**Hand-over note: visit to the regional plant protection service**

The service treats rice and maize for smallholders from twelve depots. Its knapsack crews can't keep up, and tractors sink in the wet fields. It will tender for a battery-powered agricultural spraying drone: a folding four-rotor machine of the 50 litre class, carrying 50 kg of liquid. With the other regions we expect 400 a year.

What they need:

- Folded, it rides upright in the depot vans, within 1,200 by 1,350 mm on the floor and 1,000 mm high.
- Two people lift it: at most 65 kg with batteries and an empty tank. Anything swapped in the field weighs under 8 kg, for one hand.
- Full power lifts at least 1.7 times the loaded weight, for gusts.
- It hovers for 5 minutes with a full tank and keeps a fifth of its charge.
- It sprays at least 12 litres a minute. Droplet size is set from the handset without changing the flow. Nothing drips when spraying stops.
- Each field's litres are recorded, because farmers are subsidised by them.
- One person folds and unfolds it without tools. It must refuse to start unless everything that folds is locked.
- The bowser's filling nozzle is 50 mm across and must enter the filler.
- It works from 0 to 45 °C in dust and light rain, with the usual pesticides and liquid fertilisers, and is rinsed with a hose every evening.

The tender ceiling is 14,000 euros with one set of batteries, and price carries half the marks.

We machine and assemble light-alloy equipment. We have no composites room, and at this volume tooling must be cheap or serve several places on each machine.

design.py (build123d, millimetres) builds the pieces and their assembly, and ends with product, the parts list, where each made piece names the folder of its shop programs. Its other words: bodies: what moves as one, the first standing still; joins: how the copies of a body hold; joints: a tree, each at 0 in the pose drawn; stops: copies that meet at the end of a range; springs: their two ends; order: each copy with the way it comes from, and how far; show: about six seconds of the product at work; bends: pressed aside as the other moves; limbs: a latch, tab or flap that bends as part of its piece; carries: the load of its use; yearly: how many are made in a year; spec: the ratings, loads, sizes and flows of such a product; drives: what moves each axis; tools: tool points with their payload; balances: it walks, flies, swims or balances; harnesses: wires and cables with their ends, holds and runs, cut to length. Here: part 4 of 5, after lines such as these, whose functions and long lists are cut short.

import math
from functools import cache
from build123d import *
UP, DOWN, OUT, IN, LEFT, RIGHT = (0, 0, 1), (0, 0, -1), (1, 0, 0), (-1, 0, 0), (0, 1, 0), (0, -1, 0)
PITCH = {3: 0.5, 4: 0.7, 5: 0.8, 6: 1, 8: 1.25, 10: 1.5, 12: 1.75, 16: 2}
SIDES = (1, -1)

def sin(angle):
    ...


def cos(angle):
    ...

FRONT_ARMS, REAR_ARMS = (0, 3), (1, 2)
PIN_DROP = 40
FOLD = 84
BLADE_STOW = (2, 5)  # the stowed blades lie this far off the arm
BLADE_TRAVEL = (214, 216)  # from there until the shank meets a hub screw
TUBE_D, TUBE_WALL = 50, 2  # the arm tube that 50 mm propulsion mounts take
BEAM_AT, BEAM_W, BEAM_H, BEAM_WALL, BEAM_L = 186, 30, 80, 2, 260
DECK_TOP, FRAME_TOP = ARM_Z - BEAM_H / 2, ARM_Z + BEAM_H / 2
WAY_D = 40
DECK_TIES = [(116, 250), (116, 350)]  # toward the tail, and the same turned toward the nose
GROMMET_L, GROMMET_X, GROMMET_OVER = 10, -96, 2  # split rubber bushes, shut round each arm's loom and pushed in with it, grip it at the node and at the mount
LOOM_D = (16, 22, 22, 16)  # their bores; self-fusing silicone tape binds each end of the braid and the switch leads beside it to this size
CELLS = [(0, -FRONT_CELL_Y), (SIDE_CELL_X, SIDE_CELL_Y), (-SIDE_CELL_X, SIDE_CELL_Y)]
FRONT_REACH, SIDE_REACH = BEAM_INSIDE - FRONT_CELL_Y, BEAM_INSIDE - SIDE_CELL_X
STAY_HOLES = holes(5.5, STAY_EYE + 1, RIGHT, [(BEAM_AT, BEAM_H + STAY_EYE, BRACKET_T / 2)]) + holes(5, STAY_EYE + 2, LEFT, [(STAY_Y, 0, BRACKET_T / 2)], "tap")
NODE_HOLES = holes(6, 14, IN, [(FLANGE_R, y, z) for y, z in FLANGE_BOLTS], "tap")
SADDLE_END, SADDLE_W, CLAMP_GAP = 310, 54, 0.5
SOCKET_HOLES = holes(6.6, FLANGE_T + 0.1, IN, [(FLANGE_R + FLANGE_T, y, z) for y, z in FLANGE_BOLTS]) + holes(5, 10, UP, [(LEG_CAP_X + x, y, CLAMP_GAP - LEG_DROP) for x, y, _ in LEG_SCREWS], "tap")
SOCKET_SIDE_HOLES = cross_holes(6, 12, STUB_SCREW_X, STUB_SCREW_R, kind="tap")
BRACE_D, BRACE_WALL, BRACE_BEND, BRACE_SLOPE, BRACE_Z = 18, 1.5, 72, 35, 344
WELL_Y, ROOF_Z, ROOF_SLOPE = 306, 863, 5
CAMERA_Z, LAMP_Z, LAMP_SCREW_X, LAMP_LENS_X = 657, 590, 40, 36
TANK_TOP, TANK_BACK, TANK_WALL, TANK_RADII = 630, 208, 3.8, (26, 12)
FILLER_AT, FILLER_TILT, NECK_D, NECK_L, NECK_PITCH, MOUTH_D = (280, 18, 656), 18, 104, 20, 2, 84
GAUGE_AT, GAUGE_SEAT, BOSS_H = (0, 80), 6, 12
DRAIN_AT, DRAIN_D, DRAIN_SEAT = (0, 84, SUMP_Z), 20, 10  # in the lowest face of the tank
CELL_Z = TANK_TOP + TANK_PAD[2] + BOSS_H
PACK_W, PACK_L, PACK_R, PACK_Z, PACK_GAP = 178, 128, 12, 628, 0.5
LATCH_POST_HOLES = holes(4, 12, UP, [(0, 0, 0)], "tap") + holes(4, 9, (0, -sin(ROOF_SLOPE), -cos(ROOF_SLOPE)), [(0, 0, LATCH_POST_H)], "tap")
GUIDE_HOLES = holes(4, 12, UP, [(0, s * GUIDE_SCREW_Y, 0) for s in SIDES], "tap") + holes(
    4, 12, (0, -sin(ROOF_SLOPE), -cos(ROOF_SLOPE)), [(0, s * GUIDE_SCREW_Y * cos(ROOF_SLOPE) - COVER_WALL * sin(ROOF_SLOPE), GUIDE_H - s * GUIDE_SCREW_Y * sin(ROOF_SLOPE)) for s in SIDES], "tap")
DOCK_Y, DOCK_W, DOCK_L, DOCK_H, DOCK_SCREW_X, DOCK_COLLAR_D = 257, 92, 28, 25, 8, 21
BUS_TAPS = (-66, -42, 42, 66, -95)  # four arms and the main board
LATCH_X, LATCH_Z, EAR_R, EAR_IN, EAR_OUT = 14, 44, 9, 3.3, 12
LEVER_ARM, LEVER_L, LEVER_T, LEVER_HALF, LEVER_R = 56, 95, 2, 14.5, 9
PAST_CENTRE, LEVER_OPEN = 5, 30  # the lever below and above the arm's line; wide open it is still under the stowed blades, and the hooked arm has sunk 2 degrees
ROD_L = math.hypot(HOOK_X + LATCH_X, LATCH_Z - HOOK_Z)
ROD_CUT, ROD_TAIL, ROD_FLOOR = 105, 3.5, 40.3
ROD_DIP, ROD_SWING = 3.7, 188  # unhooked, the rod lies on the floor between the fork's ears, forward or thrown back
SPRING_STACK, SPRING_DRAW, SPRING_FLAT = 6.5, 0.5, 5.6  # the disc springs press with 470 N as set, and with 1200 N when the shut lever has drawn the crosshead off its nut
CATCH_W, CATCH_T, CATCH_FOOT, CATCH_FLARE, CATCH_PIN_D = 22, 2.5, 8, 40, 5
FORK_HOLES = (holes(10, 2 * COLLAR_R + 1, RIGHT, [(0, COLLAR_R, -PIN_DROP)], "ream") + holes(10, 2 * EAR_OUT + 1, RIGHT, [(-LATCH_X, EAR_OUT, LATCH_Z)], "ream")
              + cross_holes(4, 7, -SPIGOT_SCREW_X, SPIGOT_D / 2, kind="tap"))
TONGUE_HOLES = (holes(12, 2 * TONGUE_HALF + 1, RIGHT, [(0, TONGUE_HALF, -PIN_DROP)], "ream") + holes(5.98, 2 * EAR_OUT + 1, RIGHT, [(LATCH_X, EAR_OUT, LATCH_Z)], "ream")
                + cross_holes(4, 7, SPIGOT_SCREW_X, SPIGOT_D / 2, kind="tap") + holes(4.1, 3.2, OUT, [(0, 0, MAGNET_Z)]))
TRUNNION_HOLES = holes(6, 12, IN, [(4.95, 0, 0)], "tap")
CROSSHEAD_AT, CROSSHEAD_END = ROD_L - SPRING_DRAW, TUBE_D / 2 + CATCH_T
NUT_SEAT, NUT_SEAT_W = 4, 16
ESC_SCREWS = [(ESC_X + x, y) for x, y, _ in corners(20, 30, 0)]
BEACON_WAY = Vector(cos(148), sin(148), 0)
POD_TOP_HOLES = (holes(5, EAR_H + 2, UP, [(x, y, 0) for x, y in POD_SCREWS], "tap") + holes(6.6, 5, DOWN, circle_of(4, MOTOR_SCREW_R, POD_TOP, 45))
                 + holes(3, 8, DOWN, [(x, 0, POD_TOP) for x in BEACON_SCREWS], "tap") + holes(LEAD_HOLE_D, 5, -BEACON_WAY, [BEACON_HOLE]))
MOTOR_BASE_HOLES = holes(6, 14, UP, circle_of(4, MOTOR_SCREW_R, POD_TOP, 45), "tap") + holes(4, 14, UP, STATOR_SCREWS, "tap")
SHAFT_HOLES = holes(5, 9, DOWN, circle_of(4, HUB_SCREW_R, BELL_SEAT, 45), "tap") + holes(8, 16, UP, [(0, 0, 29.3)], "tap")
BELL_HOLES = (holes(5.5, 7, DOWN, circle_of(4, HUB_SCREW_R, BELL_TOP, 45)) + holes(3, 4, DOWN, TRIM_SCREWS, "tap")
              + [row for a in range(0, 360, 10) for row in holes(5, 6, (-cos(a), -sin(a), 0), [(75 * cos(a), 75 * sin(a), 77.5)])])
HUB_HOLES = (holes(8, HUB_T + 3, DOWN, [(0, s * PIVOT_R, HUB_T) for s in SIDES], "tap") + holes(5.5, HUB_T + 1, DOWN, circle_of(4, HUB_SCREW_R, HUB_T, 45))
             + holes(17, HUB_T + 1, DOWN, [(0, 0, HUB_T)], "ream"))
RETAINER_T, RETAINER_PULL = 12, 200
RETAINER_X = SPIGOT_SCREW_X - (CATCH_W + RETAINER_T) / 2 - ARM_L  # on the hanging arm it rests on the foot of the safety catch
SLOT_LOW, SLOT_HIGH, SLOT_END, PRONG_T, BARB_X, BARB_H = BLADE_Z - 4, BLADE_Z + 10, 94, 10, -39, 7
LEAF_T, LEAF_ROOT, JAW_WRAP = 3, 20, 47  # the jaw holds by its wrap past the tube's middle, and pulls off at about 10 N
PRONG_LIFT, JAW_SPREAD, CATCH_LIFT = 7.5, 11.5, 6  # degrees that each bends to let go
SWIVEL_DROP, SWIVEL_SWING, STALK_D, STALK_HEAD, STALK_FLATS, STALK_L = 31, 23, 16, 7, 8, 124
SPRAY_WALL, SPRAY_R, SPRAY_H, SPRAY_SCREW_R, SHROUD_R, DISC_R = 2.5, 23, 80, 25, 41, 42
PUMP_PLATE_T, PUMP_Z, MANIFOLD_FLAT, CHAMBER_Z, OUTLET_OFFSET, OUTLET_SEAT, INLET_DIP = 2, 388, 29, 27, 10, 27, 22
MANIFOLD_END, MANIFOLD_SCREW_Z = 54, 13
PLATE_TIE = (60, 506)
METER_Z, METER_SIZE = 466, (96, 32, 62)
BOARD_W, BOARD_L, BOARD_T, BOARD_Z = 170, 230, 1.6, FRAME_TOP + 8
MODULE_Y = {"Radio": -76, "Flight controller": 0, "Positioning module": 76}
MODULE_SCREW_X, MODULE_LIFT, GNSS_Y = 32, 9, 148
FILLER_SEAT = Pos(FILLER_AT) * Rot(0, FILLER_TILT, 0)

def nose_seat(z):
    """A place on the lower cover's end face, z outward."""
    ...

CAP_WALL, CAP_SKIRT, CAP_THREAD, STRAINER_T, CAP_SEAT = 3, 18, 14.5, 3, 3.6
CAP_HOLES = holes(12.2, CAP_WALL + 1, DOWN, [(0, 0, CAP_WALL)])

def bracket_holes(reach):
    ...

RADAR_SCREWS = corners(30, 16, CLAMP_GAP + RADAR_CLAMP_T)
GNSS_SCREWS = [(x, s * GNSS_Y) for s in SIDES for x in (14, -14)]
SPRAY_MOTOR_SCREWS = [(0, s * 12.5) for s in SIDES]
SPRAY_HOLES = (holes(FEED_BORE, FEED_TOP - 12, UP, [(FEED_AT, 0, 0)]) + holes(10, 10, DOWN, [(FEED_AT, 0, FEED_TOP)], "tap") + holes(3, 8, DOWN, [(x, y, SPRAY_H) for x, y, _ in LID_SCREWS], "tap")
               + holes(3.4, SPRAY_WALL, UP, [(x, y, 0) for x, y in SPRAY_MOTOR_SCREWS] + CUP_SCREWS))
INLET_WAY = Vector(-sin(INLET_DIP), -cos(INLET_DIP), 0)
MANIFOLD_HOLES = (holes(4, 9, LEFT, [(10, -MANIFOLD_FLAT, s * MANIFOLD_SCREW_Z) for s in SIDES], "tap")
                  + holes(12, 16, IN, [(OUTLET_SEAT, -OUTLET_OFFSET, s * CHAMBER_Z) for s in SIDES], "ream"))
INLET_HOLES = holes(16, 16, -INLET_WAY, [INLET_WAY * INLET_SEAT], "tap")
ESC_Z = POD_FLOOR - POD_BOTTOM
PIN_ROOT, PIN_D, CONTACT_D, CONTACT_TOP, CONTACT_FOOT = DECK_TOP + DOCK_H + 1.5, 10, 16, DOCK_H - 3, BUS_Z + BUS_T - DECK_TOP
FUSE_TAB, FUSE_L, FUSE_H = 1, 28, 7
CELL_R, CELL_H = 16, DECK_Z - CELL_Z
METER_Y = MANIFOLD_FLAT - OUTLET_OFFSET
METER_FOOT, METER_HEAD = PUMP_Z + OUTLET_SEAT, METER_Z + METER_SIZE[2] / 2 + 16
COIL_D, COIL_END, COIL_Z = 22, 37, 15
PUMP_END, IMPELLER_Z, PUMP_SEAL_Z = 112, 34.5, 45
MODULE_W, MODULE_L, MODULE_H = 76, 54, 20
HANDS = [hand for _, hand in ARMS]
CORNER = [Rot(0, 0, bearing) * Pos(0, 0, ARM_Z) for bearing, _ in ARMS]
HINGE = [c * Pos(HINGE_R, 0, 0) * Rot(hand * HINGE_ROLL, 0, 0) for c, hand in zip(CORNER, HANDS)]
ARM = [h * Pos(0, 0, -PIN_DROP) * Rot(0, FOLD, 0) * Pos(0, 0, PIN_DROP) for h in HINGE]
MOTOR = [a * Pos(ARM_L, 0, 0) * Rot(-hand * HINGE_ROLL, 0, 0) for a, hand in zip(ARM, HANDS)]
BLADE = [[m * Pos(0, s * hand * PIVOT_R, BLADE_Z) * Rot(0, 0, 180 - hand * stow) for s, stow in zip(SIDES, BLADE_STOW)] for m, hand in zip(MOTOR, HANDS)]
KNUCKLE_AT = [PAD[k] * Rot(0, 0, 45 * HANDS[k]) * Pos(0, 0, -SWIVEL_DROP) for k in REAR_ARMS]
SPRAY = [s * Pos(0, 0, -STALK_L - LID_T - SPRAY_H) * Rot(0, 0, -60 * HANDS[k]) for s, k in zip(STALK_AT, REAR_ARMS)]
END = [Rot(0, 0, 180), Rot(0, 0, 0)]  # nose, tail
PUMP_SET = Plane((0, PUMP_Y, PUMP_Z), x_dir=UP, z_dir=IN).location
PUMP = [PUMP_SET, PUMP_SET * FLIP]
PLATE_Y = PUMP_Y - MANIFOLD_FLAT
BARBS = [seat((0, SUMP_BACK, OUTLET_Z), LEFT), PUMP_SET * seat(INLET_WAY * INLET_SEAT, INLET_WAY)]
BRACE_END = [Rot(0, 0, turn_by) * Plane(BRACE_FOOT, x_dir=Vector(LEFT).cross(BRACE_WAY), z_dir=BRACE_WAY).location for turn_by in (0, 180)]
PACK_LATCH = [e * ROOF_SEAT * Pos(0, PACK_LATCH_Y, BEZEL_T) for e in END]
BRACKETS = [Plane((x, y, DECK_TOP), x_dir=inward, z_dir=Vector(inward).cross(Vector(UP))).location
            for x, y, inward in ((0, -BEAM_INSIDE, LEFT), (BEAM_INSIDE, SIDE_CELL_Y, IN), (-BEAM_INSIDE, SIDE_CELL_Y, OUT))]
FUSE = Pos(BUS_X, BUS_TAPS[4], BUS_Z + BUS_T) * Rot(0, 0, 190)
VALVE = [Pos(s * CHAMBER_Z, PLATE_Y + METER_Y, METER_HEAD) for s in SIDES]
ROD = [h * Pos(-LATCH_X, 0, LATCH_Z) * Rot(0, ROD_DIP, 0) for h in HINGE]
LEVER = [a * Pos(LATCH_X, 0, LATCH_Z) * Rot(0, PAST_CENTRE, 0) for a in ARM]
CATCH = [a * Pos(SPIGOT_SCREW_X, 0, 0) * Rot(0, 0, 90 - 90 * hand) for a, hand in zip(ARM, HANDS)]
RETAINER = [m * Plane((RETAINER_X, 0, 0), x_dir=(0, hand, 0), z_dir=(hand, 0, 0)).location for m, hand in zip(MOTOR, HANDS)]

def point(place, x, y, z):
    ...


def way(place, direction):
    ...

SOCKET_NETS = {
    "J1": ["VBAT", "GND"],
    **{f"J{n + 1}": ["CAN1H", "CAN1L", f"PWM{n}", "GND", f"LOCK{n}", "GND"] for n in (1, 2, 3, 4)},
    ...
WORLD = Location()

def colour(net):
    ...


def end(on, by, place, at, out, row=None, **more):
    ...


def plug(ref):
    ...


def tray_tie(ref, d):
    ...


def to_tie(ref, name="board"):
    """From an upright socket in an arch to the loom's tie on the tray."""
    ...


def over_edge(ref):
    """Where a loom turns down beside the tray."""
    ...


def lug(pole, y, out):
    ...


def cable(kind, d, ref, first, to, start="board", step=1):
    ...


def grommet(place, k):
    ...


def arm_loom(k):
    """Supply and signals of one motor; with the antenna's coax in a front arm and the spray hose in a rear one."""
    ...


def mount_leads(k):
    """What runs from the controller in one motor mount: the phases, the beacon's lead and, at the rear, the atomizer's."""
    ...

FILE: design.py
def end_loom(i):
    """Camera, lamp and the pack's data contacts, of the nose or the tail."""
    n, ref, e = i + 1, f"J{i + 6}", END[i]
    ties = {name: {"tie": "Deck-1", "at": point(e, -x, y, DECK_TOP + 3.2), "along": LEFT} for name, (x, y) in zip(("inner", "outer"), DECK_TIES)}
    return {"name": f"{('Nose', 'Tail')[i]} loom", "after": "Guide screw-1",
            "ends": {"board": plug(ref), "camera": end(f"Camera-{n}", "M5 3", e * nose_seat(CAMERA_Z), (0, 0, -22), DOWN, LEFT, exit=way(e, IN)), "lamp": end(f"Lamp-{n}", "M5 2", e * nose_seat(LAMP_Z), (0, 0, -6), DOWN, OUT),
                     "pack": end(f"Pack socket-{n}", "lead", e, (-40, DOCK_Y - DOCK_L / 2, DECK_TOP + 12), RIGHT)},
            "holds": {"tie": tray_tie(ref, 7.5), "beam": {"by": "tape", "on": f"Beam-{4 - 2 * i}", "at": point(e, -114, BEAM_AT, FRAME_TOP + 4), "along": LEFT}, **ties},
            "runs": [to_tie(ref), {"via": ["tie", 105, point(e, -140, 130, 786), "beam", 120, point(e, -116, 222, 745), "inner", 102, "outer"], "cover": "braid"},
                     ["beam", 170, point(e, -122, 218, 750), point(e, -101, 212, 712), "pack"],
                     ["outer", 160, point(e, -84, 398, 700), point(e, -50, 392, 668), "camera"], ["outer", 270, point(e, -86, 404, 698), point(e, -44, 376, 606), "lamp"]],
            "cables": [cable("2x0.14 cable", 3.2, ref, 1, "lamp"), cable("3x0.14 screened cable", 3.4, ref, 3, "camera"), cable("3x0.14 screened cable", 3.4, ref, 6, "pack")]}


def sensor_lead(name, ref, kind, sensor, length, *points):
    return {"name": name, "after": "Tray screw-1", "ends": {"board": plug(ref), "sensor": sensor}, "holds": {"tie": tray_tie(ref, 3.8)},
            "runs": [to_tie(ref), ["tie", length, over_edge(ref), *points, "sensor"]], "cables": [cable(kind, 3.8, ref, 1, "sensor")]}


def cell_end(i, out):
    x, y = CELLS[i]
    return end(f"Load cell-{i + 1}", "lead", WORLD, (x + CELL_R * out, y, CELL_Z + 17), (out, 0, 0))


MODULE_Z = BOARD_Z + BOARD_T + MODULE_LIFT + MODULE_H / 2
SENSOR_CABLE = "4x0.14 screened cable"
# Rails. VBAT, 67 V, 220 A in loaded hover: both packs, each with its own switch, fuse, precharge and ideal diode, feed the busbars through their sockets; either socket alone bears the hover.
#   The first busbar joins the plus contacts of both packs, the second their minus contacts.
#   There is no stop button: the handset stops the motors, as does a link lost on the ground, and switching both packs off cuts all drives.
#   Each motor controller takes up to 67 A (150 A for 3 s) through its arm loom, and gives 65 A to its motor's phases, 12 V to the beacon and a fused 7.5 A to the atomizer.
#   A 3 A fuse on the busbar guards the main board's lead. That board has three fused branches, so that no fault outside it stops the flight:
#     VIN: +5V (1 A) for flight controller and positioning, +12V (1 A) for the radio; neither leaves the board.
#     VAUX: +5V_AUX (1 A) for the cameras and the flight controller's second input and, behind a resettable fuse, +5V_TANK for load cells and level gauge;
#       +12V_AUX (1 A) for flow meter, radar and the lamps, switched by Q1; +12V_VALVE (1 A) for the spray valves, switched by Q2 and Q3.
#     VPUMP for both pumps.
# Signals. The flight controller drives the motor controllers by CAN1 and PWM, the pumps by PWM, and the valves. It reads the arm switches and the gauge, on CAN2 cells, meter and radar,
#   and on CAN1 each pack's state and, through the motor controllers, the lever switches. It arms only with both packs on, all arms up and all levers shut.
HARNESSES = [
    *[arm_loom(k) for k in range(4)], *[lead for k in range(4) for lead in mount_leads(k)], end_loom(0), end_loom(1),
    {"name": "Board supply", "after": "@pod 4", "ends": {"board": plug("J1"), "VBAT": end("Supply fuse-1", "lead", FUSE, (FUSE_L, 0, FUSE_H / 2), OUT), "GND": lug(-1, BUS_TAPS[4], IN)}, "holds": {"tie": tray_tie("J1", 4)},
     "runs": [to_tie("J1"), ["tie", 295, over_edge("J1"), [-110, -60, 690], [-40, -116, 690], "VBAT"], ["tie", 220, over_edge("J1"), [-110, -56, 690], "GND"]],
     "wires": [[net, f"board.{i + 1}", f"{net}.1", f"AWG24 silicone {colour(net)}", 1.5] for i, net in enumerate(SOCKET_NETS["J1"])]},
    sensor_lead("Load cell lead 1", "J8", SENSOR_CABLE, cell_end(0, 1), 262, [116, -60, 696], [70, -114, 668]),
    sensor_lead("Load cell lead 2", "J9", SENSOR_CABLE, cell_end(1, -1), 200, [108, 46, 690]),
    sensor_lead("Load cell lead 3", "J10", SENSOR_CABLE, cell_end(2, 1), 200, [-108, 50, 690]),
    sensor_lead("Gauge lead", "J12", "3x0.14 cable", end("Level gauge-1", "lead", WORLD, (*GAUGE_AT, TANK_TOP + 28), UP), 300, [-80, 10, 735], [-14, 66, 730]),
    {"name": "Spray loom", "after": "Tray screw-1",
     "ends": {"board": plug("J11"), "sensors": plug("J13"), "valves": plug("J14"),
              **{f"pump{i + 1}": end(f"Pump motor-{i + 1}", "lead", p, (14, 0, PUMP_END), UP) for i, p in enumerate(PUMP)},  # out of the motor's end, so the ring nut passes over it
              **{f"valve{i + 1}": end(f"Spray valve-{i + 1}", "lead", v, (0, COIL_END - 10, COIL_Z - COIL_D / 2), DOWN) for i, v in enumerate(VALVE)},
              "meter": end("Flow meter-1", "lead", WORLD, (METER_SIZE[0] / 2, PLATE_Y + 22, METER_Z - 20), OUT), "radar": end("Radar-1", "lead", WORLD, (48, 10, BRACE_Z - 18), OUT)},
     "holds": {"tie": tray_tie("J11", 10.4), "plate": {"tie": "Pump plate-1", "at": [PLATE_TIE[0], PLATE_Y + 5.4, PLATE_TIE[1]], "along": UP},
               "across": {"by": "tape", "on": "Flow meter-1", "at": [0, PLATE_Y + METER_SIZE[1] + 2.9, METER_Z - 10], "along": OUT},
               "back": {"by": "tape", "on": "Tank-1", "at": [124, TANK_BACK + 2, 440], "along": UP}, "belly": {"by": "tape", "on": "Tank-1", "at": [90, 84, 374], "along": LEFT}},
     "runs": [to_tie("J11"), to_tie("J13", "sensors"), to_tie("J14", "valves"),
              {"via": ["tie", 425, over_edge("J11"), [116, 64, 696], [84, 160, 656], [50, 208, 600], "plate"], "cover": "braid"}, ["plate", 84, [68, 238, 464], "meter"],
              ["plate", 155, [128, 246, 436], "pump2"], ["plate", 106, [52, 256, 464], "across"], ["across", 180, [-126, 253, 436], "pump1"], ["plate", 95, [54, 258, 484], "valve1"], ["across", 80, "valve2"],
              ["plate", 112, [94, 230, 476], "back"], ["back", 170, [118, 190, 398], "belly"], ["belly", 116, [80, 30, 334], "radar"]],
     "cables": [cable("3x0.14 cable", 3.4, "J11", 5, "pump1", step=-2), cable("3x0.14 cable", 3.4, "J11", 6, "pump2", step=-2), cable(SENSOR_CABLE, 3.8, "J13", 1, "meter", "sensors"), cable(SENSOR_CABLE, 3.8, "J13", 5, "radar", "sensors"),
                cable("2x0.14 cable", 3.2, "J14", 1, "valve1", "valves", step=2), cable("2x0.14 cable", 3.2, "J14", 2, "valve2", "valves", step=2)]},
    *[{"name": f"Satellite coax {i + 1}", "after": "Board screw-1",
       "ends": {"module": end("Positioning module-1", "SMA", WORLD, (s * MODULE_W / 2, MODULE_Y["Positioning module"], MODULE_Z), (s, 0, 0)),
                "antenna": end(f"Satellite antenna-{i + 1}", "lead", WORLD, (s * 20, s * GNSS_Y, FRAME_TOP + 18), (s, 0, 0))},
       "runs": [["module", 135 if s > 0 else 280, [s * 80, (MODULE_Y["Positioning module"] + s * GNSS_Y) / 2, MODULE_Z + 8], "antenna"]], "cables": [{"kind": "coax", "d": 2.5, "from": "module", "to": "antenna", "amps": 0.05}]}
      for i, s in enumerate((-1, 1))]]


# ======== Product
def made(name, material, finish, **more):
    return {name: dict(folder=name.lower().replace(" ", "_"), material=material, finish=finish, **more)}


def unit(name, finish, grams, material="aluminium", **more):
    return dict(bought=name, finish=finish, grams=grams, material=material, **more)


def standard(size, name):
    """Fasteners are stainless; the rotors shake everything, so screws and plain nuts carry a locking patch."""
    grade = " stainless" * size.startswith(("ISO", "TAPPING", "ROD")) + " with locking patch" * size.startswith(("ISO4762", "ISO7380", "ISO4035"))
    return {"bought": size + grade, **({"finish": STEEL} if name in ("Blade bolt", "Latch rod") else {})}


def thread(d, start, way, length, male=False, pitch=None):
    return {"male": male, "d": d, "pitch": pitch or PITCH[d], "from": list(start), "to": list(Vector(start) + Vector(way) * length)}


def tapped(table):
    return [thread(row["d"], row["at"], row["along"], row["depth"]) for row in table if row["kind"] == "tap"]


BLACK, ANODISED, WHITE, PLASTIC, STEEL = "#1d1d1f paint", "black anodised", "#f2f2f4 plastic", "#1c1c1e plastic", "stainless steel"
AL, AL_SHEET, POM = "aluminium 6061-T6", "aluminium 5052-H32", "acetal (POM)"
FRAMELESS = "frameless brushless outer-rotor motor 138 x 25, 67 V 4000 W, 10900 W peak, 45 rpm/V"
PACK = "lithium battery pack 18S 67 V 15 Ah, with switch, fuse, thermistor, and CAN battery management with protection, precharge and ideal diode"
PACK_SOCKET = "finger-safe battery socket 100 V 300 A, with data contacts"
PUMP_MOTOR = "sealed brushless pump motor 67 V 30 W, with driver and shaft seal"
SPRAY_MOTOR = "sealed brushless atomizer motor 67 V 500 W, with driver and shaft seal"
CAMERA, LAMP, BEACON = "sealed camera 5 V 0.5 W", "twin LED lamp 12 V 3 W", "LED beacon 12 V 1 W"
PIECES = {
    **made("Corner node", AL, ANODISED, threads=tapped(NODE_HOLES)),
    **made("Beam", AL, ANODISED),
    **made("Deck", AL_SHEET, BLACK),
    **made("Deck stay", AL, ANODISED, threads=tapped(STAY_HOLES)),
    **made("Front cell bracket", AL, ANODISED, threads=tapped(bracket_holes(FRONT_REACH))),
    **made("Side cell bracket", AL, ANODISED, threads=tapped(bracket_holes(SIDE_REACH))),
    **made("Nose band", AL_SHEET, BLACK),
    **made("Side band", AL_SHEET, BLACK),
    **made("Intake", AL_SHEET, BLACK),
    **made("Pack cradle", AL_SHEET, BLACK),
    **made("Arm socket", "aluminium A356", BLACK, threads=tapped(SOCKET_HOLES + SOCKET_SIDE_HOLES)),
    **made("Leg frame", AL, BLACK),
    **made("Leg cap", AL, ANODISED),
    **made("Cross brace", AL, BLACK),
    **made("Brace plug", AL, ANODISED, threads=[thread(6, (0, 0, 0), UP, 18)]),
    **made("Radar clamp", "PA12", PLASTIC),
    **made("Top cover", "ASA", WHITE),
    **made("Lower cover", "ASA", WHITE),
    **made("Pack guide", POM, PLASTIC, threads=tapped(GUIDE_HOLES)),
    **made("Well bezel", AL_SHEET, ANODISED),
    **made("Pack latch", AL_SHEET, "white paint"),
    **made("Latch post", AL, ANODISED, threads=tapped(LATCH_POST_HOLES)),
    **made("Busbar", "copper", "#d8621c paint"),
    **made("Tray", AL_SHEET, ANODISED),
    **made("Main board", "FR4", "green"),
    **made("Tank", "HDPE", "#f0f0ed plastic"),
    **made("Tank pad", "HDPE", "#f0f0ed plastic"),
    **made("Filler neck", "HDPE", "#f0f0ed plastic", threads=[thread(NECK_D, (0, 0, -4), DOWN, NECK_L - 5.5, True, NECK_PITCH)]),
    **made("Filler cap", "PP", "#55565a plastic", threads=[thread(NECK_D, (0, 0, -CAP_SKIRT), UP, CAP_THREAD, pitch=NECK_PITCH), *tapped(CAP_HOLES)]),
    **made("Pump plate", AL_SHEET, ANODISED),
    **made("Pump manifold", POM, PLASTIC, threads=tapped(MANIFOLD_HOLES + INLET_HOLES) + [thread(60, (0, 0, s * MANIFOLD_END), (0, 0, -s), 12, True, 2) for s in SIDES]),
    **made("Ring nut", POM, PLASTIC, threads=[thread(60, (0, 0, 44), UP, 10, pitch=2)]),
    **made("Impeller", POM, WHITE),
    **made("Stub CW", AL, ANODISED),
    **made("Stub CCW", AL, ANODISED),
    **made("Arm tube CW", AL, ANODISED),
    **made("Arm tube CCW", AL, ANODISED),
    **made("Hinge fork", AL, ANODISED, threads=tapped(FORK_HOLES)),
    **made("Hinge tongue", AL, ANODISED, threads=tapped(TONGUE_HOLES)),
    **made("Hinge pin", "stainless steel 420", STEEL, threads=[thread(8, (0, 0, -40), UP, 12, True)]),
    **made("Hinge bush", "phosphor bronze", "bronze"),
    **made("Latch lever", "stainless steel 304", BLACK),
    **made("Trunnion", "phosphor bronze", "nickel", threads=tapped(TRUNNION_HOLES)),
    **made("Lever trunnion", "stainless steel 420", STEEL),
    **made("Safety catch", "PA12", PLASTIC),
    **made("Mount top", "aluminium A380", BLACK, threads=tapped(POD_TOP_HOLES)),
    **made("Mount bottom", "aluminium A380", BLACK),
    **made("Motor base", AL, ANODISED, threads=tapped(MOTOR_BASE_HOLES)),
    **made("Motor shaft", "stainless steel 303", STEEL, threads=tapped(SHAFT_HOLES)),
    **made("Bearing spacer", "stainless steel 303", STEEL),
    **made("Motor bell", AL, ANODISED, threads=tapped(BELL_HOLES)),
    **made("Rotor hub", AL, ANODISED, threads=tapped(HUB_HOLES)),
    **made("Blade clamp", AL, ANODISED),
    **made("Blade bush", "stainless steel 303", STEEL),
    **made("Blade CW", "PA6-GF30", "#232325 plastic"),
    **made("Blade CCW", "PA6-GF30", "#232325 plastic"),
    **made("Blade spar CW", "PA6-GF30", "#232325 plastic"),
    **made("Blade spar CCW", "PA6-GF30", "#232325 plastic"),
    **made("Blade retainer", "PP", PLASTIC),
    **made("Atomizer knuckle", AL, ANODISED, threads=[thread(12, (0, 0, 43.3), DOWN, 9.3, True)]),
    **made("Atomizer stalk", AL, ANODISED, threads=[thread(10, (0, 0, -STALK_L - 12), UP, 9.5, True)]),
    **made("Atomizer lid", AL_SHEET, ANODISED),
    **made("Atomizer housing", AL, ANODISED, threads=tapped(SPRAY_HOLES)),
    **made("Feed cup", "PP", PLASTIC),
    **made("Spray disc", POM, PLASTIC),
    **{name: standard(size, name) for size, names in {
        "ISO4762 M3x10": ["Beacon screw"], "ISO4762 M5x16": ["Leg screw", "Mount screw"], "ISO4762 M5x22": ["Hub screw"], "ISO4762 M5x90": ["Frame bolt"],
        "ISO4762 M4x35": ["Stator screw"], "ISO4762 M5x12": ["Bracket screw"], "ISO4762 M5x100": ["Stay bolt"], "ISO4762 M6x20": ["Socket bolt"], "ISO4762 M8x40": ["Blade bolt"],
        "ISO7380 M3x8": ["Board screw", "Module screw", "Impeller screw", "Controller screw", "Atomizer motor screw", "Disc screw"], "ISO7380 M3x10": ["Radar screw", "Lid screw", "Satellite antenna screw"],
        "ISO7380 M4x10": ["Post screw", "Belly screw", "Lamp screw", "Pack socket screw", "Manifold screw", "Meter screw", "Catch screw"], "ISO7380 M4x12": ["Guide screw", "Bezel screw", "Tray screw"],
        "ISO7380 M3x6": ["Trim screw"], "ISO7380 M4x6": ["Fork screw", "Tongue screw"], "ISO7380 M5x12": ["Stay screw"], "ISO7380 M6x20": ["Load cell screw"], "ISO7380 M5x30": ["Swivel bolt"],
        "ISO7380 M6x8": ["Stub screw"], "ISO7380 M6x10": ["Plate screw"], "ISO7380 M6x12": ["Busbar screw", "Motor screw"], "ISO7380 M6x45": ["Brace bolt"], "ISO7380 M8x16": ["Shaft screw"],
        "TAPPING 2.9x9.5": ["Cup screw"], "STUD M5x12": ["Terminal stud"], f"ROD M6x{ROD_CUT}": ["Latch rod"], "ISO2338 6x12": ["Lever pin"],
        "ISO10511 M4": ["Spacer nut"], "ISO7040 M6": ["Setting nut"], "ISO7040 M5": ["Frame nut", "Terminal nut", "Swivel nut"], "ISO7040 M8": ["Hinge nut"],
        "ISO4035 M6": ["Rod nut"], "ISO4035 M10": ["Stalk nut"], "ISO4035 M12": ["Camera nut", "Pad nut", "Vent nut"], "CLINCH M4": ["Meter nut"], "STANDOFF M3x8": ["Board standoff"],
        "ISO7089 M8": ["Blade bolt washer"], "MAGNET 4x3": ["Switch magnet"], "MAGNET 8x5": ["Lever magnet"],
        "BEARING 6003": ["Bearing outer ring", "Bearing inner ring"], "ORING 42.5x2": ["Pump seal"], "ORING 9.5x1.5": ["Meter seal"],
        "ORING 16x1.5": ["Inlet seal"], "ORING 20x2": ["Drain seal"], "ORING 24x2": ["Gauge seal"]}.items() for name in names},

    "Rivet nut": unit("flush rivet nut M4", STEEL, 1, "stainless steel 304", threads=[thread(4, (0, 0, 0), UP, 10)]),
    "Crush sleeve": unit("spacer sleeve 9 x 6.4 x 28", STEEL, 7, "stainless steel 304"),
    "Busbar spacer": unit("insulating spacer 10 x 4.3 x 10", WHITE, 1, "PA6-GF30 V0"),
    "Spacer screw": unit("nylon socket screw M4 x 22", WHITE, 0.5, "PA6 V0", threads=[thread(4, (0, 0, 0), DOWN, 22, True)]),
    "Supply fuse": unit("bolt-on fuse 125 V DC 3 A, with lead", PLASTIC, 6, "copper"),
    "Pack latch screw": unit("shoulder screw 6 x 4, M4 x 9, with locking patch", STEEL, 3, "stainless steel 304", threads=[thread(4, (0, 0, 0), DOWN, 9, True)]),
    "Pack latch washer": unit("wave spring 6.4 x 11, 2 free, 60 N at 1", STEEL, 0.2, "stainless spring steel 301"),
    "Blade spring washer": unit("wave spring 14.4 x 28, 2.4 free, 400 N at 1", STEEL, 3, "stainless spring steel 301"),
    "Swivel washer": unit("rubber friction washer 5.1 x 13 x 1.5", "black rubber", 0.2, "rubber EPDM"),
    "Spray valve": unit("direct-acting solenoid valve 12 V 4 W, normally shut, 0 to 1.5 bar, M12 swivel with sealing ring, for 12 mm hose", PLASTIC, 65, "PP", threads=[thread(12, (0, 0, 0), DOWN, 12, True)]),
    "Hose fitting": unit("push-in fitting for 12 mm hose, M10 with sealing ring", PLASTIC, 8, "PP", threads=[thread(10, (0, 0, 0), DOWN, 8, True)]),
    "Latch spring": unit("stack of disc springs DIN 2093 A 12.5, four nested pairs, 6.8 free, 1200 N at 6", STEEL, 4, "stainless spring steel 301"),
    "Stop pin": unit("grooved pin 3 x 6 with countersunk head", STEEL, 0.4, "stainless steel 304"),
    "Terminal cap": unit("insulating cap for M5 nut, filled with contact grease", "black rubber", 0.6, "silicone"),
    "Saddle washer": unit("nylon saddle washer M6 for 30 mm tube", PLASTIC, 1, "PA6"),
    **{f"{end} {place} grommet": unit(f"split rubber cable bush {d + GROMMET_OVER} x {LOOM_D[arms[0]]}", "black rubber", grams, "rubber EPDM")
       for end, arms in (("Front", FRONT_ARMS), ("Rear", REAR_ARMS)) for place, d, grams in (("node", WAY_D, 12), ("arm", TUBE_D - 2 * TUBE_WALL, 17))},
    "Lead grommet": unit("rubber grommet 9 x 6", "black rubber", 0.3, "rubber EPDM"),
    "Slot grommet": unit("rubber edging strip, 130 long", "black rubber", 1, "rubber EPDM"),
    "Slot plug": unit("blind rubber grommet 32 x 42", "black rubber", 3, "rubber EPDM"),
    "Shaft washer": unit("heavy washer 8.4 x 22 x 3", STEEL, 8, "stainless steel 304"),
    "Blade washer": unit("PTFE thrust washer 14.2 x 32 x 1", "#2a2a2c plastic", 1.5, "PTFE"),
    "Belly post": unit("hexagon spacer M4 x 55", "aluminium", 6, threads=[thread(4, (0, 0, 0), UP, 12), thread(4, (0, 0, 55), DOWN, 12)]),
    "Keel post": unit("hexagon spacer M4 x 120", "aluminium", 13, threads=[thread(4, (0, 0, 0), UP, 12), thread(4, (0, 0, 120), DOWN, 12)]),
    "Thumb screw": unit("thumb screw M4 x 10", PLASTIC, 5, "stainless steel 304", threads=[thread(4, (0, 0, 0), DOWN, 10, True)]),
    "Camera": unit(CAMERA, PLASTIC, 20, threads=[thread(12, (0, 0, 0), DOWN, 22, True)]),
    "Camera lens": unit(CAMERA, "#9a9a8c plastic", 1, "glass"),
    "Lamp": unit(LAMP, PLASTIC, 110, threads=[thread(4, (s * LAMP_SCREW_X, 0, 0), UP, 10) for s in SIDES]),
    "Lamp lens": unit(LAMP, "#d8d8d0 plastic", 1, "glass"),
    "Beacon": unit(BEACON, PLASTIC, 50, "PC"),
    "Beacon lens": unit(BEACON, WHITE, 3, "PC"),
    "Radar": unit("24 GHz height radar 12 V 2 W, CAN", PLASTIC, 90, "PC", threads=[thread(3, (x, y, -CLAMP_GAP), DOWN, 8.5) for x, y, _ in RADAR_SCREWS]),
    "Battery pack": unit(PACK, PLASTIC, 6730, "PC"),
    "Pack contact": unit(PACK, "copper", 15, "copper"),
    "Data contact": unit(PACK, "gold", 2, "PA6-GF30 V0"),
    "Pack bumper": unit(PACK, "black rubber", 2, "rubber EPDM"),
    "Pack socket": unit(PACK_SOCKET, PLASTIC, 55, "PA6-GF30 V0", threads=[thread(4, (s * DOCK_SCREW_X, 0, 0), UP, 10) for s in SIDES]),
    "Socket contact": unit(PACK_SOCKET, "copper", 45, "copper", threads=[thread(6, (0, 0, CONTACT_FOOT), UP, 12)]),
    **{name: unit(kind, "#2f5fb8 paint", 110, threads=[thread(3, (s * MODULE_SCREW_X, 0, 0), UP, 8) for s in SIDES]) for name, kind in (
        ("Radio", "plug-in radio and video link module 12 V 4 W"), ("Flight controller", "plug-in flight controller with damped IMU, barometer and two supply inputs 5 V 2 W"),
        ("Positioning module", "plug-in RTK satellite receiver 5 V 1 W"))},
    "Satellite antenna": unit("helical GNSS antenna", PLASTIC, 35, "PC", threads=[thread(3, (x, 0, 0), UP, 8) for x, _ in GNSS_SCREWS[:2]]),
    "Radio antenna": unit("2.4 GHz bulkhead antenna, M12", PLASTIC, 70, "PC", threads=[thread(12, (0, 0, 0), UP, 12, True)]),
    "Strainer": unit("filler strainer basket with rubber rim", "#3a3a3c plastic", 35, "rubber EPDM"),
    "Tank vent": unit("breather valve M12 with gasket, 20 l/min at 10 mbar", "#8a8a8c plastic", 4, "PP", threads=[thread(12, (0, 0, 0), DOWN, 10, True)]),
    "Tank boss": unit("spin-weld boss with M6 insert", WHITE, 10, "HDPE", threads=[thread(6, (0, 0, BOSS_H), DOWN, 10.5)]),
    "Hanger boss": unit("weld-on boss 38 with flanged M10 insert", WHITE, 24, "HDPE", threads=[thread(10, (0, 0, BOSS_H), DOWN, 10.5)]),
    "Drain neck": unit("spin-weld flange M20 x 1.5", WHITE, 5, "HDPE", threads=[thread(DRAIN_D, (0, 0, DRAIN_SEAT), DOWN, 13, pitch=1.5)]),
    "Drain plug": unit("wing plug M20 x 1.5", WHITE, 7, "PP", threads=[thread(DRAIN_D, (0, 0, 0), DOWN, 12, True, 1.5)]),
    "Tank outlet": unit("spin-weld hose barb 16", WHITE, 5, "HDPE"),
    "Inlet barb": unit("hose barb 16, M16", WHITE, 6, "PP", threads=[thread(16, (0, 0, 0), DOWN, 12, True)]),
    "Level gauge": unit("float level gauge 5 V, M24 x 1.5", WHITE, 55, "PP", threads=[thread(24, (0, 0, GAUGE_SEAT), DOWN, 14, True, 1.5)]),
    "Gauge flange": unit("spin-weld flange M24 x 1.5", WHITE, 7, "HDPE", threads=[thread(24, (0, 0, GAUGE_SEAT), DOWN, 14, pitch=1.5)]),
    "Load cell": unit("sealed load cell 200 kg, compensated for side loads to 100 kg, 5 V, CAN", "aluminium", 95, threads=[thread(10, (0, 0, 0), DOWN, 10, True), thread(6, (0, 0, CELL_H), DOWN, 12)]),
    "Flow meter": unit("two-channel ultrasonic flow meter 12 V 1 W, CAN", "#30363f plastic", 150, "PP", threads=[thread(12, (s * CHAMBER_Z, METER_Y, METER_HEAD), DOWN, 13) for s in SIDES]),
    "Pump motor": unit(PUMP_MOTOR, BLACK, 190),
    "Pump rotor": unit(PUMP_MOTOR, STEEL, 60, "stainless steel 316", threads=[thread(3, (0, 0, 0), UP, 8)]),
    "Atomizer motor": unit(SPRAY_MOTOR, "aluminium", 120, threads=[thread(3, (x, y, SPRAY_WALL), UP, 7) for x, y in SPRAY_MOTOR_SCREWS]),
    "Atomizer rotor": unit(SPRAY_MOTOR, STEEL, 50, "stainless steel 316", threads=[thread(3, (0, 0, 0), UP, 8)]),
    **{name: unit("potted reed switch 5 x 20, 5 V, pull-in 10 to 15 AT", PLASTIC, 2, "ABS") for name in ("Arm switch", "Lever switch")},
    "Motor controller": unit("potted field-oriented motor controller 80 V 80 A, 150 A peak, CAN and PWM, with sealed sockets, a switch input and fused auxiliary outputs", "#3b6ea5 paint", 205,
                             threads=[thread(3, (x, y, ESC_Z), UP, 7) for x, y in ESC_SCREWS]),
    "Stator": unit(FRAMELESS, "steel", 640, "steel"),
    "Winding": unit(FRAMELESS, "copper", 160, "copper"),
    "Phase boot": unit(FRAMELESS, "black rubber", 5, "silicone"),
    "Suction hose": unit("EPDM suction hose 21 x 16", "black rubber", 18, "rubber EPDM"),
    "Hose clip": unit("stepless ear clip 21", STEEL, 3, "stainless steel 304"),
    "Magnet ring": unit(FRAMELESS, BLACK, 520, "steel"),
}


def copies(name, count, k=0):
    """The names of the k-th set of count copies."""
    return [f"{name}-{k * count + i + 1}" for i in range(count)]


def each(k, *names):
    """The k-th set of each piece: a name for one copy, or (name, count)."""
    return [c for name in names for c in (copies(*name, k) if isinstance(name, tuple) else copies(name, 1, k))]


def handed(name, k, count=1):
    return copies(f"{name} {'CCW' if HANDS[k] > 0 else 'CW'}", count, k // 2)


def slot_rubber(k):
    return f"Slot plug-{FRONT_ARMS.index(k) + 1}" if k in FRONT_ARMS else f"Slot grommet-{REAR_ARMS.index(k) + 1}"


def put(names, direction=None, travel=60, place=Location()):
    names = [names] if isinstance(names, str) else names
    return {"put": names, "from": way(place, direction), "travel": travel} if direction else {"put": names}


def both_sides(name, k, place, travel=30):
    return [put(c, side, travel, place) for c, side in zip(copies(name, 2, k), (LEFT, RIGHT))]


def hinge(name, on, moves, place, axis, at=(0, 0, 0), **more):
    return {"name": name, "type": "hinge", "on": on, "moves": moves, "at": point(place, *at), "axis": way(place, axis), **more}


def limb(name, of, box, place, at, axis, bend):
    return {"name": name, "of": of, "box": box, "at": point(place, *at), "axis": way(place, axis), "range": [0, bend]}


BODIES, JOINS, JOINTS, STOPS, LIMBS, SPRINGS, DRIVES = {"frame": []}, [], [], [], [], [], []
BLADE_SWING = [[-hand * (90 * s - stow) for s, stow in zip(SIDES, BLADE_STOW)] for hand in HANDS]
LEVER_THROW = PAST_CENTRE + LEVER_OPEN


def hooked(k, throw):
    """Lever and rod with the crosshead in the hooks, the lever lifted by throw."""
    x, z = 2 * LATCH_X + LEVER_ARM * cos(throw - PAST_CENTRE), LEVER_ARM * sin(throw - PAST_CENTRE)
    slack = ROD_L - math.hypot(x, z)
    return {f"latch {k + 1}": throw, f"latch rod {k + 1}": ROD_DIP + math.degrees(math.asin((z + slack * sin(throw - PAST_CENTRE)) / ROD_L)), f"crosshead {k + 1}": max(SPRING_DRAW - slack, 0)}


ROD_CLEAR = [{f"latch rod {k + 1}": 14} for k in range(4)]  # the rising lever lifts the crosshead, which rides on its cheeks
RAISED = [{f"fold {k + 1}": -FOLD} | hooked(k, 0) for k in range(4)]
SPRUNG = [{f"prong {k + 1}": PRONG_LIFT, f"jaw {k + 1}": JAW_SPREAD} for k in range(4)]
FREED = [RAISED[k] | SPRUNG[k] | {f"retainer {k + 1}.slide": RETAINER_PULL} for k in range(4)]
SPREAD = [{f"blade {k + 1}{side}": swing for side, swing in zip("ab", BLADE_SWING[k])} for k in range(4)]

for k, hand in enumerate(HANDS):
    n, (stub,), (tube,) = k + 1, handed("Stub", k), handed("Arm tube", k)
    BODIES[f"arm {n}"] = [tube, grommet("arm", k)] + each(k, "Hinge tongue", ("Hinge bush", 2), "Switch magnet", "Tongue screw", ("Lever pin", 2), "Mount top", "Mount bottom", ("Mount screw", 6),
                                       "Motor controller", ("Controller screw", 4), "Beacon", ("Beacon lens", 2), ("Beacon screw", 2), "Motor base", ("Motor screw", 4), "Stator", ("Stator screw", 3),
                                       ("Winding", 2), "Phase boot", ("Bearing outer ring", 2), "Pad nut", "Lead grommet", "Safety catch", "Catch screw", "Lever switch") + [slot_rubber(k)]
    BODIES[f"lever {n}"] = each(k, "Latch lever", "Lever magnet")
    BODIES[f"rod {n}"] = each(k, "Latch rod", "Trunnion", "Rod nut", "Latch spring", "Setting nut")
    BODIES[f"crosshead {n}"] = each(k, "Lever trunnion")
    BODIES[f"rotor {n}"] = each(k, "Motor shaft", ("Bearing inner ring", 2), "Bearing spacer", "Shaft washer", "Shaft screw", "Motor bell", "Trim screw", "Magnet ring", "Rotor hub", ("Hub screw", 4),
                                ("Blade bush", 2), ("Blade spring washer", 2), ("Blade washer", 4), "Blade clamp", ("Blade bolt washer", 2), ("Blade bolt", 2))
    BODIES[f"retainer {n}"] = each(k, "Blade retainer")
    JOINS += [[stub, f"Arm socket-{n}", "glue"], [f"Hinge fork-{n}", stub, "glue"], [f"Hinge tongue-{n}", tube, "glue"], [f"Arm switch-{n}", f"Hinge fork-{n}", "glue"],
              [f"Switch magnet-{n}", f"Hinge tongue-{n}", "glue"], [f"Latch rod-{n}", f"Trunnion-{n}", "glue"], [f"Magnet ring-{n}", f"Motor bell-{n}", "glue"],
              [f"Leg cap-{n}", f"Leg frame-{k // 2 + 1}", "clamp"], [grommet("node", k), f"Corner node-{n}", "press"], [grommet("arm", k), tube, "press"]]
    JOINS += [[c, f"Hinge tongue-{n}", "press"] for c in each(k, ("Hinge bush", 2), ("Lever pin", 2))] + [[c, f"Motor base-{n}", "press"] for c in copies("Bearing outer ring", 2, k)]
    JOINS += [[f"Corner node-{n}", f"Beam-{b % 4 + 1}", "glue"] for b in (k - 1, k)] + [[c, f"Beacon-{n}", "glue"] for c in copies("Beacon lens", 2, k)]
    JOINS += [[f"Lead grommet-{n}", f"Mount top-{n}", "snap"], [slot_rubber(k), f"Mount bottom-{n}", "glue"], [f"Mount top-{n}", tube, "glue"],
              [f"Lever switch-{n}", f"Hinge tongue-{n}", "glue"], [f"Lever magnet-{n}", f"Latch lever-{n}", "glue"]]
    JOINTS += [
        hinge(f"fold {n}", "frame", f"arm {n}", HINGE[k], LEFT, (0, 0, -PIN_DROP), range=[-FOLD, 0], after=ROD_CLEAR[k], holds_by=each(k, "Lever trunnion", "Latch lever")),
        hinge(f"latch {n}", f"arm {n}", f"lever {n}", LEVER[k], RIGHT, range=[0, LEVER_THROW], holds_by="hand"),
        hinge(f"latch rod {n}", "frame", f"rod {n}", ROD[k], RIGHT, range=[0, ROD_SWING], holds_by="hand"),
        {"name": f"crosshead {n}", "type": "slide", "on": f"rod {n}", "moves": f"crosshead {n}", "at": point(ROD[k], CROSSHEAD_AT, 0, 0), "axis": way(ROD[k], OUT), "range": [0, SPRING_STACK - SPRING_FLAT]},
        hinge(f"rotor {n}", f"arm {n}", f"rotor {n}", MOTOR[k], UP, after=FREED[k] | SPREAD[k]),
        {"name": f"retainer {n}", "type": "turn-slide", "on": f"arm {n}", "moves": f"retainer {n}", "at": point(MOTOR[k], RETAINER_X + 60, 0, 0), "axis": way(MOTOR[k], (0, hand, 0)),
         "range": {"slide": [0, RETAINER_PULL], "turn": [0, 180]}, "after": SPRUNG[k] | {f"retainer {n}.slide": RETAINER_PULL}, "comes_out": True, "holds_by": [f"Blade retainer-{n}", tube]}]
    for i, (side, blade, spar, swing) in enumerate(zip("ab", handed("Blade", k, 2), handed("Blade spar", k, 2), BLADE_SWING[k])):
        BODIES[f"blade {n}{side}"] = [blade, spar]
        JOINS.append([blade, spar, "overmould"])
        JOINTS.append(hinge(f"blade {n}{side}", f"rotor {n}", f"blade {n}{side}", BLADE[k][i], UP, range=sorted([0, math.copysign(BLADE_TRAVEL[i], swing)]), after=FREED[k],
                            holds_by=[f"Blade washer-{4 * k + 2 * i + 1}", blade]))
    LIMBS += [limb(f"catch {n}", f"Safety catch-{n}", [[-CATCH_W, 20, CATCH_FOOT + 2.5], [CATCH_W, 40, 60]], CATCH[k], (0, (TUBE_D + CATCH_T) / 2, CATCH_FOOT + 2.5), IN, CATCH_LIFT),
              limb(f"prong {n}", f"Blade retainer-{n}", [[-70, SLOT_LOW + 3, -RETAINER_T], [LEAF_ROOT, 140, RETAINER_T]], RETAINER[k], (LEAF_ROOT, SLOT_HIGH + LEAF_T / 2, 0), DOWN, PRONG_LIFT),
              limb(f"jaw {n}", f"Blade retainer-{n}", [[-40, -40, -RETAINER_T], [40, 0, RETAINER_T]], RETAINER[k], ((TUBE_D + LEAF_T) / 2, 0, 0), UP, JAW_SPREAD)]
    STOPS += [{"joint": f"fold {n}", "at": at, "between": each(k, "Hinge tongue", "Hinge fork")} for at in (0, -FOLD)]
    STOPS += [{"joint": f"latch {n}", "at": at, "between": [f"Latch lever-{n}", on]} for at, on in ((0, tube), (LEVER_THROW, f"Hinge tongue-{n}"))]
    STOPS += [{"joint": f"latch rod {n}", "at": at, "between": each(k, "Latch rod", "Hinge fork")} for at in (0, ROD_SWING)]
    STOPS.append({"joint": f"crosshead {n}", "at": 0, "between": each(k, "Lever trunnion", "Rod nut")})
    SPRINGS.append({"copy": f"Latch spring-{n}", "from": [f"crosshead {n}", point(ROD[k], CROSSHEAD_AT + NUT_SEAT, 0, 0)], "to": [f"rod {n}", point(ROD[k], CROSSHEAD_AT + NUT_SEAT + SPRING_STACK, 0, 0)]})
    DRIVES.append({"joint": f"rotor {n}", "by": each(k, "Stator", "Magnet ring"), "rated": 17, "peak": 31, "speed": 15720})  # the motor controllers cap it at 2620 rpm

for i, k in enumerate(REAR_ARMS):
    n = i + 1
    BODIES[f"arm {FRONT_ARMS[i] + 1}"] += each(i, "Radio antenna")
    BODIES[f"arm {k + 1}"] += each(i, "Atomizer knuckle", ("Swivel washer", 2), "Swivel bolt", "Swivel nut")
    BODIES[f"atomizer {n}"] = each(i, "Atomizer stalk", "Atomizer lid", "Stalk nut", ("Lid screw", 3), "Atomizer housing", "Hose fitting", "Feed cup", ("Cup screw", 3),
                                   "Atomizer motor", ("Atomizer motor screw", 2)) + each(4 + i, "Lead grommet")
    BODIES[f"disc {n}"] = each(i, "Atomizer rotor", "Spray disc", "Disc screw")
    BODIES[f"impeller {n}"] = each(i, "Pump rotor", "Impeller", "Impeller screw")
    BODIES[f"pack {n}"] = each(i, "Battery pack", ("Pack contact", 2), "Data contact", "Pack bumper")
    BODIES[f"pack latch {n}"] = each(i, "Pack latch")
    JOINS += [[f"Stop pin-{n}", f"Well bezel-{n}", "press"], [f"Brace plug-{n}", "Cross brace-1", "glue"], [f"Lead grommet-{4 + n}", f"Atomizer lid-{n}", "snap"]]
    JOINS += [[c, "Deck-1", "weld"] for c in each(i, "Nose band", "Side band", "Intake", "Pack cradle")]  # TIG stitches
    JOINTS += [
        hinge(f"swivel {n}", f"arm {k + 1}", f"atomizer {n}", KNUCKLE_AT[i], LEFT, range=[0, SWIVEL_SWING], after=RAISED[k], holds_by=[f"Swivel washer-{2 * n}", f"Atomizer stalk-{n}"]),
        hinge(f"disc {n}", f"atomizer {n}", f"disc {n}", SPRAY[i], UP),
        hinge(f"pump {n}", "frame", f"impeller {n}", PUMP[i], UP),
        hinge(f"pack latch {n}", "frame", f"pack latch {n}", PACK_LATCH[i], UP, range=[0, 180], holds_by=each(i, "Pack latch washer", "Pack latch")),
        {"name": f"pack {n}", "type": "slide", "on": "frame", "moves": f"pack {n}", "at": point(END[i], 0, WELL_Y, PACK_Z), "axis": UP, "range": [0, 260], "comes_out": True, "holds_by": "hand", "after": {f"pack latch {n}": 180}}]
    STOPS += [{"joint": f"swivel {n}", "at": at, "between": each(i, "Atomizer stalk", "Atomizer knuckle")} for at in (0, SWIVEL_SWING)]
    STOPS.append({"joint": f"pack {n}", "at": 0, "between": each(i, "Battery pack", "Pack cradle")})
    STOPS += [{"joint": f"pack latch {n}", "at": at, "between": each(i, "Pack latch", "Stop pin")} for at in (0, 180)]
    DRIVES += [{"joint": f"disc {n}", "by": each(i, "Atomizer motor", "Atomizer rotor"), "rated": 0.3, "peak": 0.4, "speed": 96000},
               {"joint": f"pump {n}", "by": each(i, "Pump motor", "Pump rotor"), "rated": 0.04, "peak": 0.1, "speed": 42000}]

JOINS += [[c, "Tank-1", "weld"] for c in copies("Tank boss", 4) + ["Tank outlet-1", "Drain neck-1", "Gauge flange-1", "Filler neck-1"]]  # spin welds
JOINS += [[f"Tank pad-{n}", c, "weld"] for n in (1, 2, 3) for c in ("Tank-1", f"Hanger boss-{n}")]  # hot-plate welds over the whole face
JOINS += [[c, f"Beam-{b}", "crimp"] for c, b in zip(copies("Rivet nut", 4), (2, 4, 2, 4))]
JOINS += [[c, "Tray-1", "press"] for c in copies("Board standoff", 8)] + [[c, "Pump plate-1", "press"] for c in copies("Meter nut", 4)]
JOINS += [[c, f"Busbar-{i + 1}", "press"] for i in range(2) for c in copies("Terminal stud", 5, i)] + [[*each(i, "Terminal cap", "Terminal nut"), "press"] for i in range(10)]
JOINS += [["Radar clamp-1", "Cross brace-1", "clamp"]] + [[c, "Suction hose-1", "crimp"] for c in copies("Hose clip", 2)] + [["Suction hose-1", c, "press"] for c in ("Tank outlet-1", "Inlet barb-1")]


def group(name, *steps):
    return {"group": name, "steps": list(steps)}


def frame_steps():
    return [
        put("Beam-1"), put("Corner node-1", RIGHT), put("Corner node-2", LEFT), put(["Beam-2", "Beam-4"], IN),
        group("far side", put("Beam-3"), put("Corner node-3", LEFT), put("Corner node-4", RIGHT)), put("@far side", IN), put(copies("Rivet nut", 4), UP),
        *[step for i, name in enumerate(["Front cell bracket-1", *copies("Side cell bracket", 2)]) for step in (put(name, OUT, 20, BRACKETS[i]), put(copies("Bracket screw", 2, i), IN, 50, BRACKETS[i]))],
        group("deck", put("Deck-1"), put(copies("Pack cradle", 2), DOWN), put(copies("Nose band", 2) + copies("Side band", 2), UP), put(copies("Intake", 2), UP)), put("@deck", DOWN, 120),
        put(copies("Deck stay", 4), UP, 100), put(copies("Frame bolt", 12) + copies("Stay bolt", 4), UP, 110), put(copies("Frame nut", 16) + copies("Stay screw", 4), DOWN),
        *[step for k in range(4) for step in (put(each(k, "Arm socket"), OUT, 60, CORNER[k]), put(copies("Socket bolt", 4, k), OUT, 140, CORNER[k]))],
        *[put(each(i, "Pack socket", ("Socket contact", 2)), UP) for i in range(2)], put(copies("Pack socket screw", 4), DOWN),
        put(copies("Busbar spacer", 4), DOWN),
        *[step for i in range(2) for step in (group(f"busbar {i + 1}", put(each(i, "Busbar")), put(copies("Terminal stud", 5, i), DOWN)), put(f"@busbar {i + 1}", DOWN, 80))],
        put(copies("Busbar screw", 4) + copies("Spacer screw", 4), DOWN), put(copies("Spacer nut", 4) + ["Supply fuse-1"], UP),
        put(copies("Belly post", 4) + copies("Keel post", 2), DOWN), put(copies("Post screw", 6), UP),
        put(copies("Pack guide", 4) + copies("Latch post", 2), UP), put(copies("Guide screw", 10), DOWN, 90),
        group("lower cover", put("Lower cover-1"), *[step for i, e in enumerate(END) for step in (
            put(each(i, "Camera", "Camera lens"), UP, 40, e * nose_seat(CAMERA_Z)), put(each(i, "Lamp", ("Lamp lens", 2)), UP, 40, e * nose_seat(LAMP_Z)),
            put(each(i, "Camera nut", ("Lamp screw", 2)), DOWN, 40, e * nose_seat(LAMP_Z)))]),
        put("@lower cover", DOWN, 200), put(copies("Belly screw", 4) + copies("Thumb screw", 2), DOWN),
        put(copies("Leg frame", 2), DOWN, 200), put(copies("Leg cap", 4), DOWN, 200), put(copies("Leg screw", 16), DOWN, 200)]


def tank_steps():
    pumps = [step for i, p in enumerate(PUMP) for step in (
        group(f"pump {i + 1}", put(each(i, "Pump motor", "Pump rotor")), put(each(i, "Pump seal"), DOWN, 30, p), put(each(i, "Impeller"), DOWN, 30, p), put(each(i, "Impeller screw"), DOWN, 30, p)),
        put(f"@pump {i + 1}", UP, 60, p), put(each(i, "Ring nut"), UP, 80, p))]
    return [
        group("pump set", put("Pump manifold-1"), put("Inlet seal-1", INLET_WAY, 40, PUMP_SET), put("Inlet barb-1", INLET_WAY, 40, PUMP_SET), *pumps,
              group("pump plate", put("Pump plate-1"), put(copies("Meter nut", 4), RIGHT)), put("@pump plate", UP), put(copies("Manifold screw", 2), RIGHT),
              group("meter", put("Flow meter-1"), put(copies("Meter seal", 2), DOWN, 20), put(copies("Spray valve", 2), UP)), put("@meter", UP, 130), put(copies("Meter screw", 4), LEFT)),
        group("tank", put("Tank-1"), put("Filler neck-1", UP, 30, FILLER_SEAT), put(copies("Tank pad", 3) + ["Gauge flange-1"], UP), put(copies("Hanger boss", 3), UP), put("Drain neck-1", DOWN),
              put(copies("Tank boss", 4) + ["Tank outlet-1"], LEFT), put("Gauge seal-1", UP), put("Level gauge-1", UP, 300), put(copies("Load cell", 3), UP),
              group("suction", put("Suction hose-1"), *[put(each(i, "Hose clip"), DOWN, 20, b) for i, b in enumerate(BARBS)]), put("@suction", LEFT, 40),
              put("@pump set", DOWN, 60, BARBS[1]), put(copies("Plate screw", 4), LEFT)),
        {"put": ["@tank"], "path": [[0, 0, -90], [700, 0, 0]]}, put(copies("Load cell screw", 3), UP, 100), put("Drain seal-1", DOWN), put("Drain plug-1", DOWN)]


def brace_steps():
    return [
        group("brace", put("Cross brace-1"), *[put(each(i, name), DOWN, 30, b) for name in ("Brace plug", "Saddle washer") for i, b in enumerate(BRACE_END)],
              put("Radar-1", DOWN), put("Radar clamp-1", UP), put(copies("Radar screw", 4), UP)),
        {"put": ["@brace"], "path": [[0, -200, 0], [0, 0, -380]]}, *[put(each(i, name), DOWN, 60, b) for name in ("Crush sleeve", "Brace bolt") for i, b in enumerate(BRACE_END)]]


def atomizer_steps(i):
    s, k = SPRAY[i], KNUCKLE_AT[i]
    return [
        group(f"spray head {i + 1}", put(each(i, "Atomizer housing")), put(each(i, "Atomizer motor", "Atomizer rotor"), UP, 110, s), put(each(i, ("Atomizer motor screw", 2)), DOWN, 30, s),
              put(each(i, "Feed cup"), DOWN, 30, s), put(each(i, ("Cup screw", 3), "Hose fitting"), UP, 100, s), *[put(each(i, name), DOWN, 30, s) for name in ("Spray disc", "Disc screw")]),
        group(f"atomizer {i + 1}", put(each(i, "Atomizer stalk")), put(each(i, "Atomizer lid"), DOWN, 30, s), put(each(i, "Stalk nut"), DOWN, 30, s),
              put(each(4 + i, "Lead grommet"), UP, 20, s), put(f"@spray head {i + 1}", DOWN, 30, s),
              put(each(i, ("Lid screw", 3)), UP, 30, s), *both_sides("Swivel washer", i, k),
              put(each(i, "Atomizer knuckle"), UP, 30, k), put(each(i, "Swivel bolt"), LEFT, 40, k), put(each(i, "Swivel nut"), RIGHT, 30, k)),
        put(f"@atomizer {i + 1}", DOWN, 30, k)]


def arm_steps(k):
    n, c, h, a, m, r = k + 1, CORNER[k], HINGE[k], ARM[k], MOTOR[k], ROD[k]
    lower, upper = (each(2 * k + i, "Bearing outer ring", "Bearing inner ring") for i in range(2))
    fitting = atomizer_steps(REAR_ARMS.index(k)) if k in REAR_ARMS else [put(each(FRONT_ARMS.index(k), "Radio antenna"), DOWN, 30, m)]
    return [
        group(f"stub {n}", put(each(k, "Hinge fork")), put(each(k, "Arm switch"), OUT, 40, h), put(handed("Stub", k), IN, 70, h), *both_sides("Fork screw", k, h)),
        put(f"@stub {n}", OUT, 80, c), *both_sides("Stub screw", k, c),
        group(f"bell {n}", put(each(k, "Motor bell")), put(each(k, "Magnet ring"), DOWN, 20, m)),
        group(f"motor {n}", put(each(k, "Motor base")), put(lower, DOWN, 20, m), put(each(k, "Bearing spacer"), UP, 40, m), put(upper, UP, 20, m), put(each(k, "Stator", ("Winding", 2), "Phase boot"), UP, 40, m),
              put(each(k, ("Stator screw", 3)), UP, 50, m), put(each(k, "Motor shaft"), UP, 50, m), put(each(k, "Shaft washer"), DOWN, 20, m), put(each(k, "Shaft screw"), DOWN, 30, m), put(f"@bell {n}", UP, 60, m),
              put(each(k, "Rotor hub"), UP, 20, m), put(each(k, ("Hub screw", 4), "Trim screw"), UP, 40, m), put(each(k, "Mount top"), DOWN, 30, m), put(each(k, ("Motor screw", 4)), DOWN, 50, m),
              put(each(k, "Lead grommet"), BEACON_WAY, 20, m), put(each(k, "Beacon", ("Beacon lens", 2)), UP, 60, m), put(each(k, ("Beacon screw", 2)), UP, 50, m)),
        group(f"pod {n}", put(each(k, "Mount bottom")), put(slot_rubber(k), DOWN, 20, m), *fitting,
              put(each(k, "Pad nut"), UP, 40, m), put(each(k, "Motor controller"), UP, 40, m), put(each(k, ("Controller screw", 4)), DOWN, 12, m)),
        group(f"arm {n}", put(each(k, "Hinge tongue")), *both_sides("Hinge bush", k, a), put(each(k, "Switch magnet"), IN, 20, a), put(each(k, "Lever switch"), OUT, 30, a), put(handed("Arm tube", k), OUT, 70, a),
              put(each(k, "Tongue screw"), RIGHT, 30, CATCH[k]), *[put(each(k, name), LEFT, 30, CATCH[k]) for name in ("Safety catch", "Catch screw")],
              put(f"@pod {n}", DOWN, 40, m), put(grommet("arm", k), OUT, 40, m), put(f"@motor {n}", UP, 40, m), put(each(k, ("Mount screw", 6)), DOWN, 40, m)),
        put(f"@arm {n}", OUT, 60, h), put(each(k, "Hinge pin"), LEFT, 80, h), put(each(k, "Hinge nut"), RIGHT, 30, h), put(grommet("node", k), IN, 30, c),
        put(each(k, "Trunnion"), LEFT, 40, h), *[put(each(k, name), OUT, 40, r) for name in ("Latch rod", "Rod nut", "Lever trunnion", "Latch spring", "Setting nut")],
        group(f"lever {n}", put(each(k, "Latch lever")), put(each(k, "Lever magnet"), DOWN, 20, LEVER[k])), put(f"@lever {n}", UP, 50, a), *both_sides("Lever pin", k, a)]


def blade_steps(k):
    m, washers, blades = MOTOR[k], copies("Blade washer", 4, k), [f"blade {k + 1}{side}" for side in "ba"]
    stack = [copies("Blade bush", 2, k), copies("Blade spring washer", 2, k), washers[::2], *[f"@{name}" for name in blades], washers[1::2], each(k, "Blade clamp"), copies("Blade bolt washer", 2, k), copies("Blade bolt", 2, k)]
    return [*[group(name, put(BODIES[name][1]), put(BODIES[name][0], UP, 50, m)) for name in blades], *[put(names, UP, 50, m) for names in stack], put(each(k, "Blade retainer"), (0, HANDS[k], 0), 170, m)]


def closing_steps():
    return [
        put(copies("Terminal nut", 10), UP), put(copies("Terminal cap", 10), UP),
        group("board", put("Main board-1"), put([f"{name}-1" for name in MODULE_Y], UP), put(copies("Module screw", 6), DOWN)),
        group("avionics", put("Tray-1"), put(copies("Board standoff", 8), DOWN), put(copies("Satellite antenna", 2), UP), put(copies("Satellite antenna screw", 4), DOWN),
              put("@board", UP, 90), put(copies("Board screw", 8), UP)),
        put("@avionics", UP, 100), put(copies("Tray screw", 4), UP),
        put("Top cover-1", UP, 180),
        *[step for i, p in enumerate(PACK_LATCH) for step in (
            group(f"bezel {i + 1}", put(each(i, "Well bezel")), put(each(i, "Stop pin"), DOWN, 20, p)), put(f"@bezel {i + 1}", UP, 30, p), put(copies("Bezel screw", 4, i), UP, 30, p), put(BODIES[f"pack {i + 1}"], UP, 260),
            *[put(each(i, name), UP, 30, p) for name in ("Pack latch", "Pack latch washer", "Pack latch screw")])],
        put("Strainer-1", UP, 80, FILLER_SEAT),
        group("cap", put("Filler cap-1"), put("Tank vent-1", UP, 20, FILLER_SEAT), put("Vent nut-1", DOWN, 30, FILLER_SEAT)), put("@cap", UP, 40, FILLER_SEAT)]


def merged(moves):
    return {joint: value for move in moves for joint, value in move.items()}


def on_all(joint, value, part=""):
    return {f"{joint} {k + 1}{part}": value for k in range(4)}
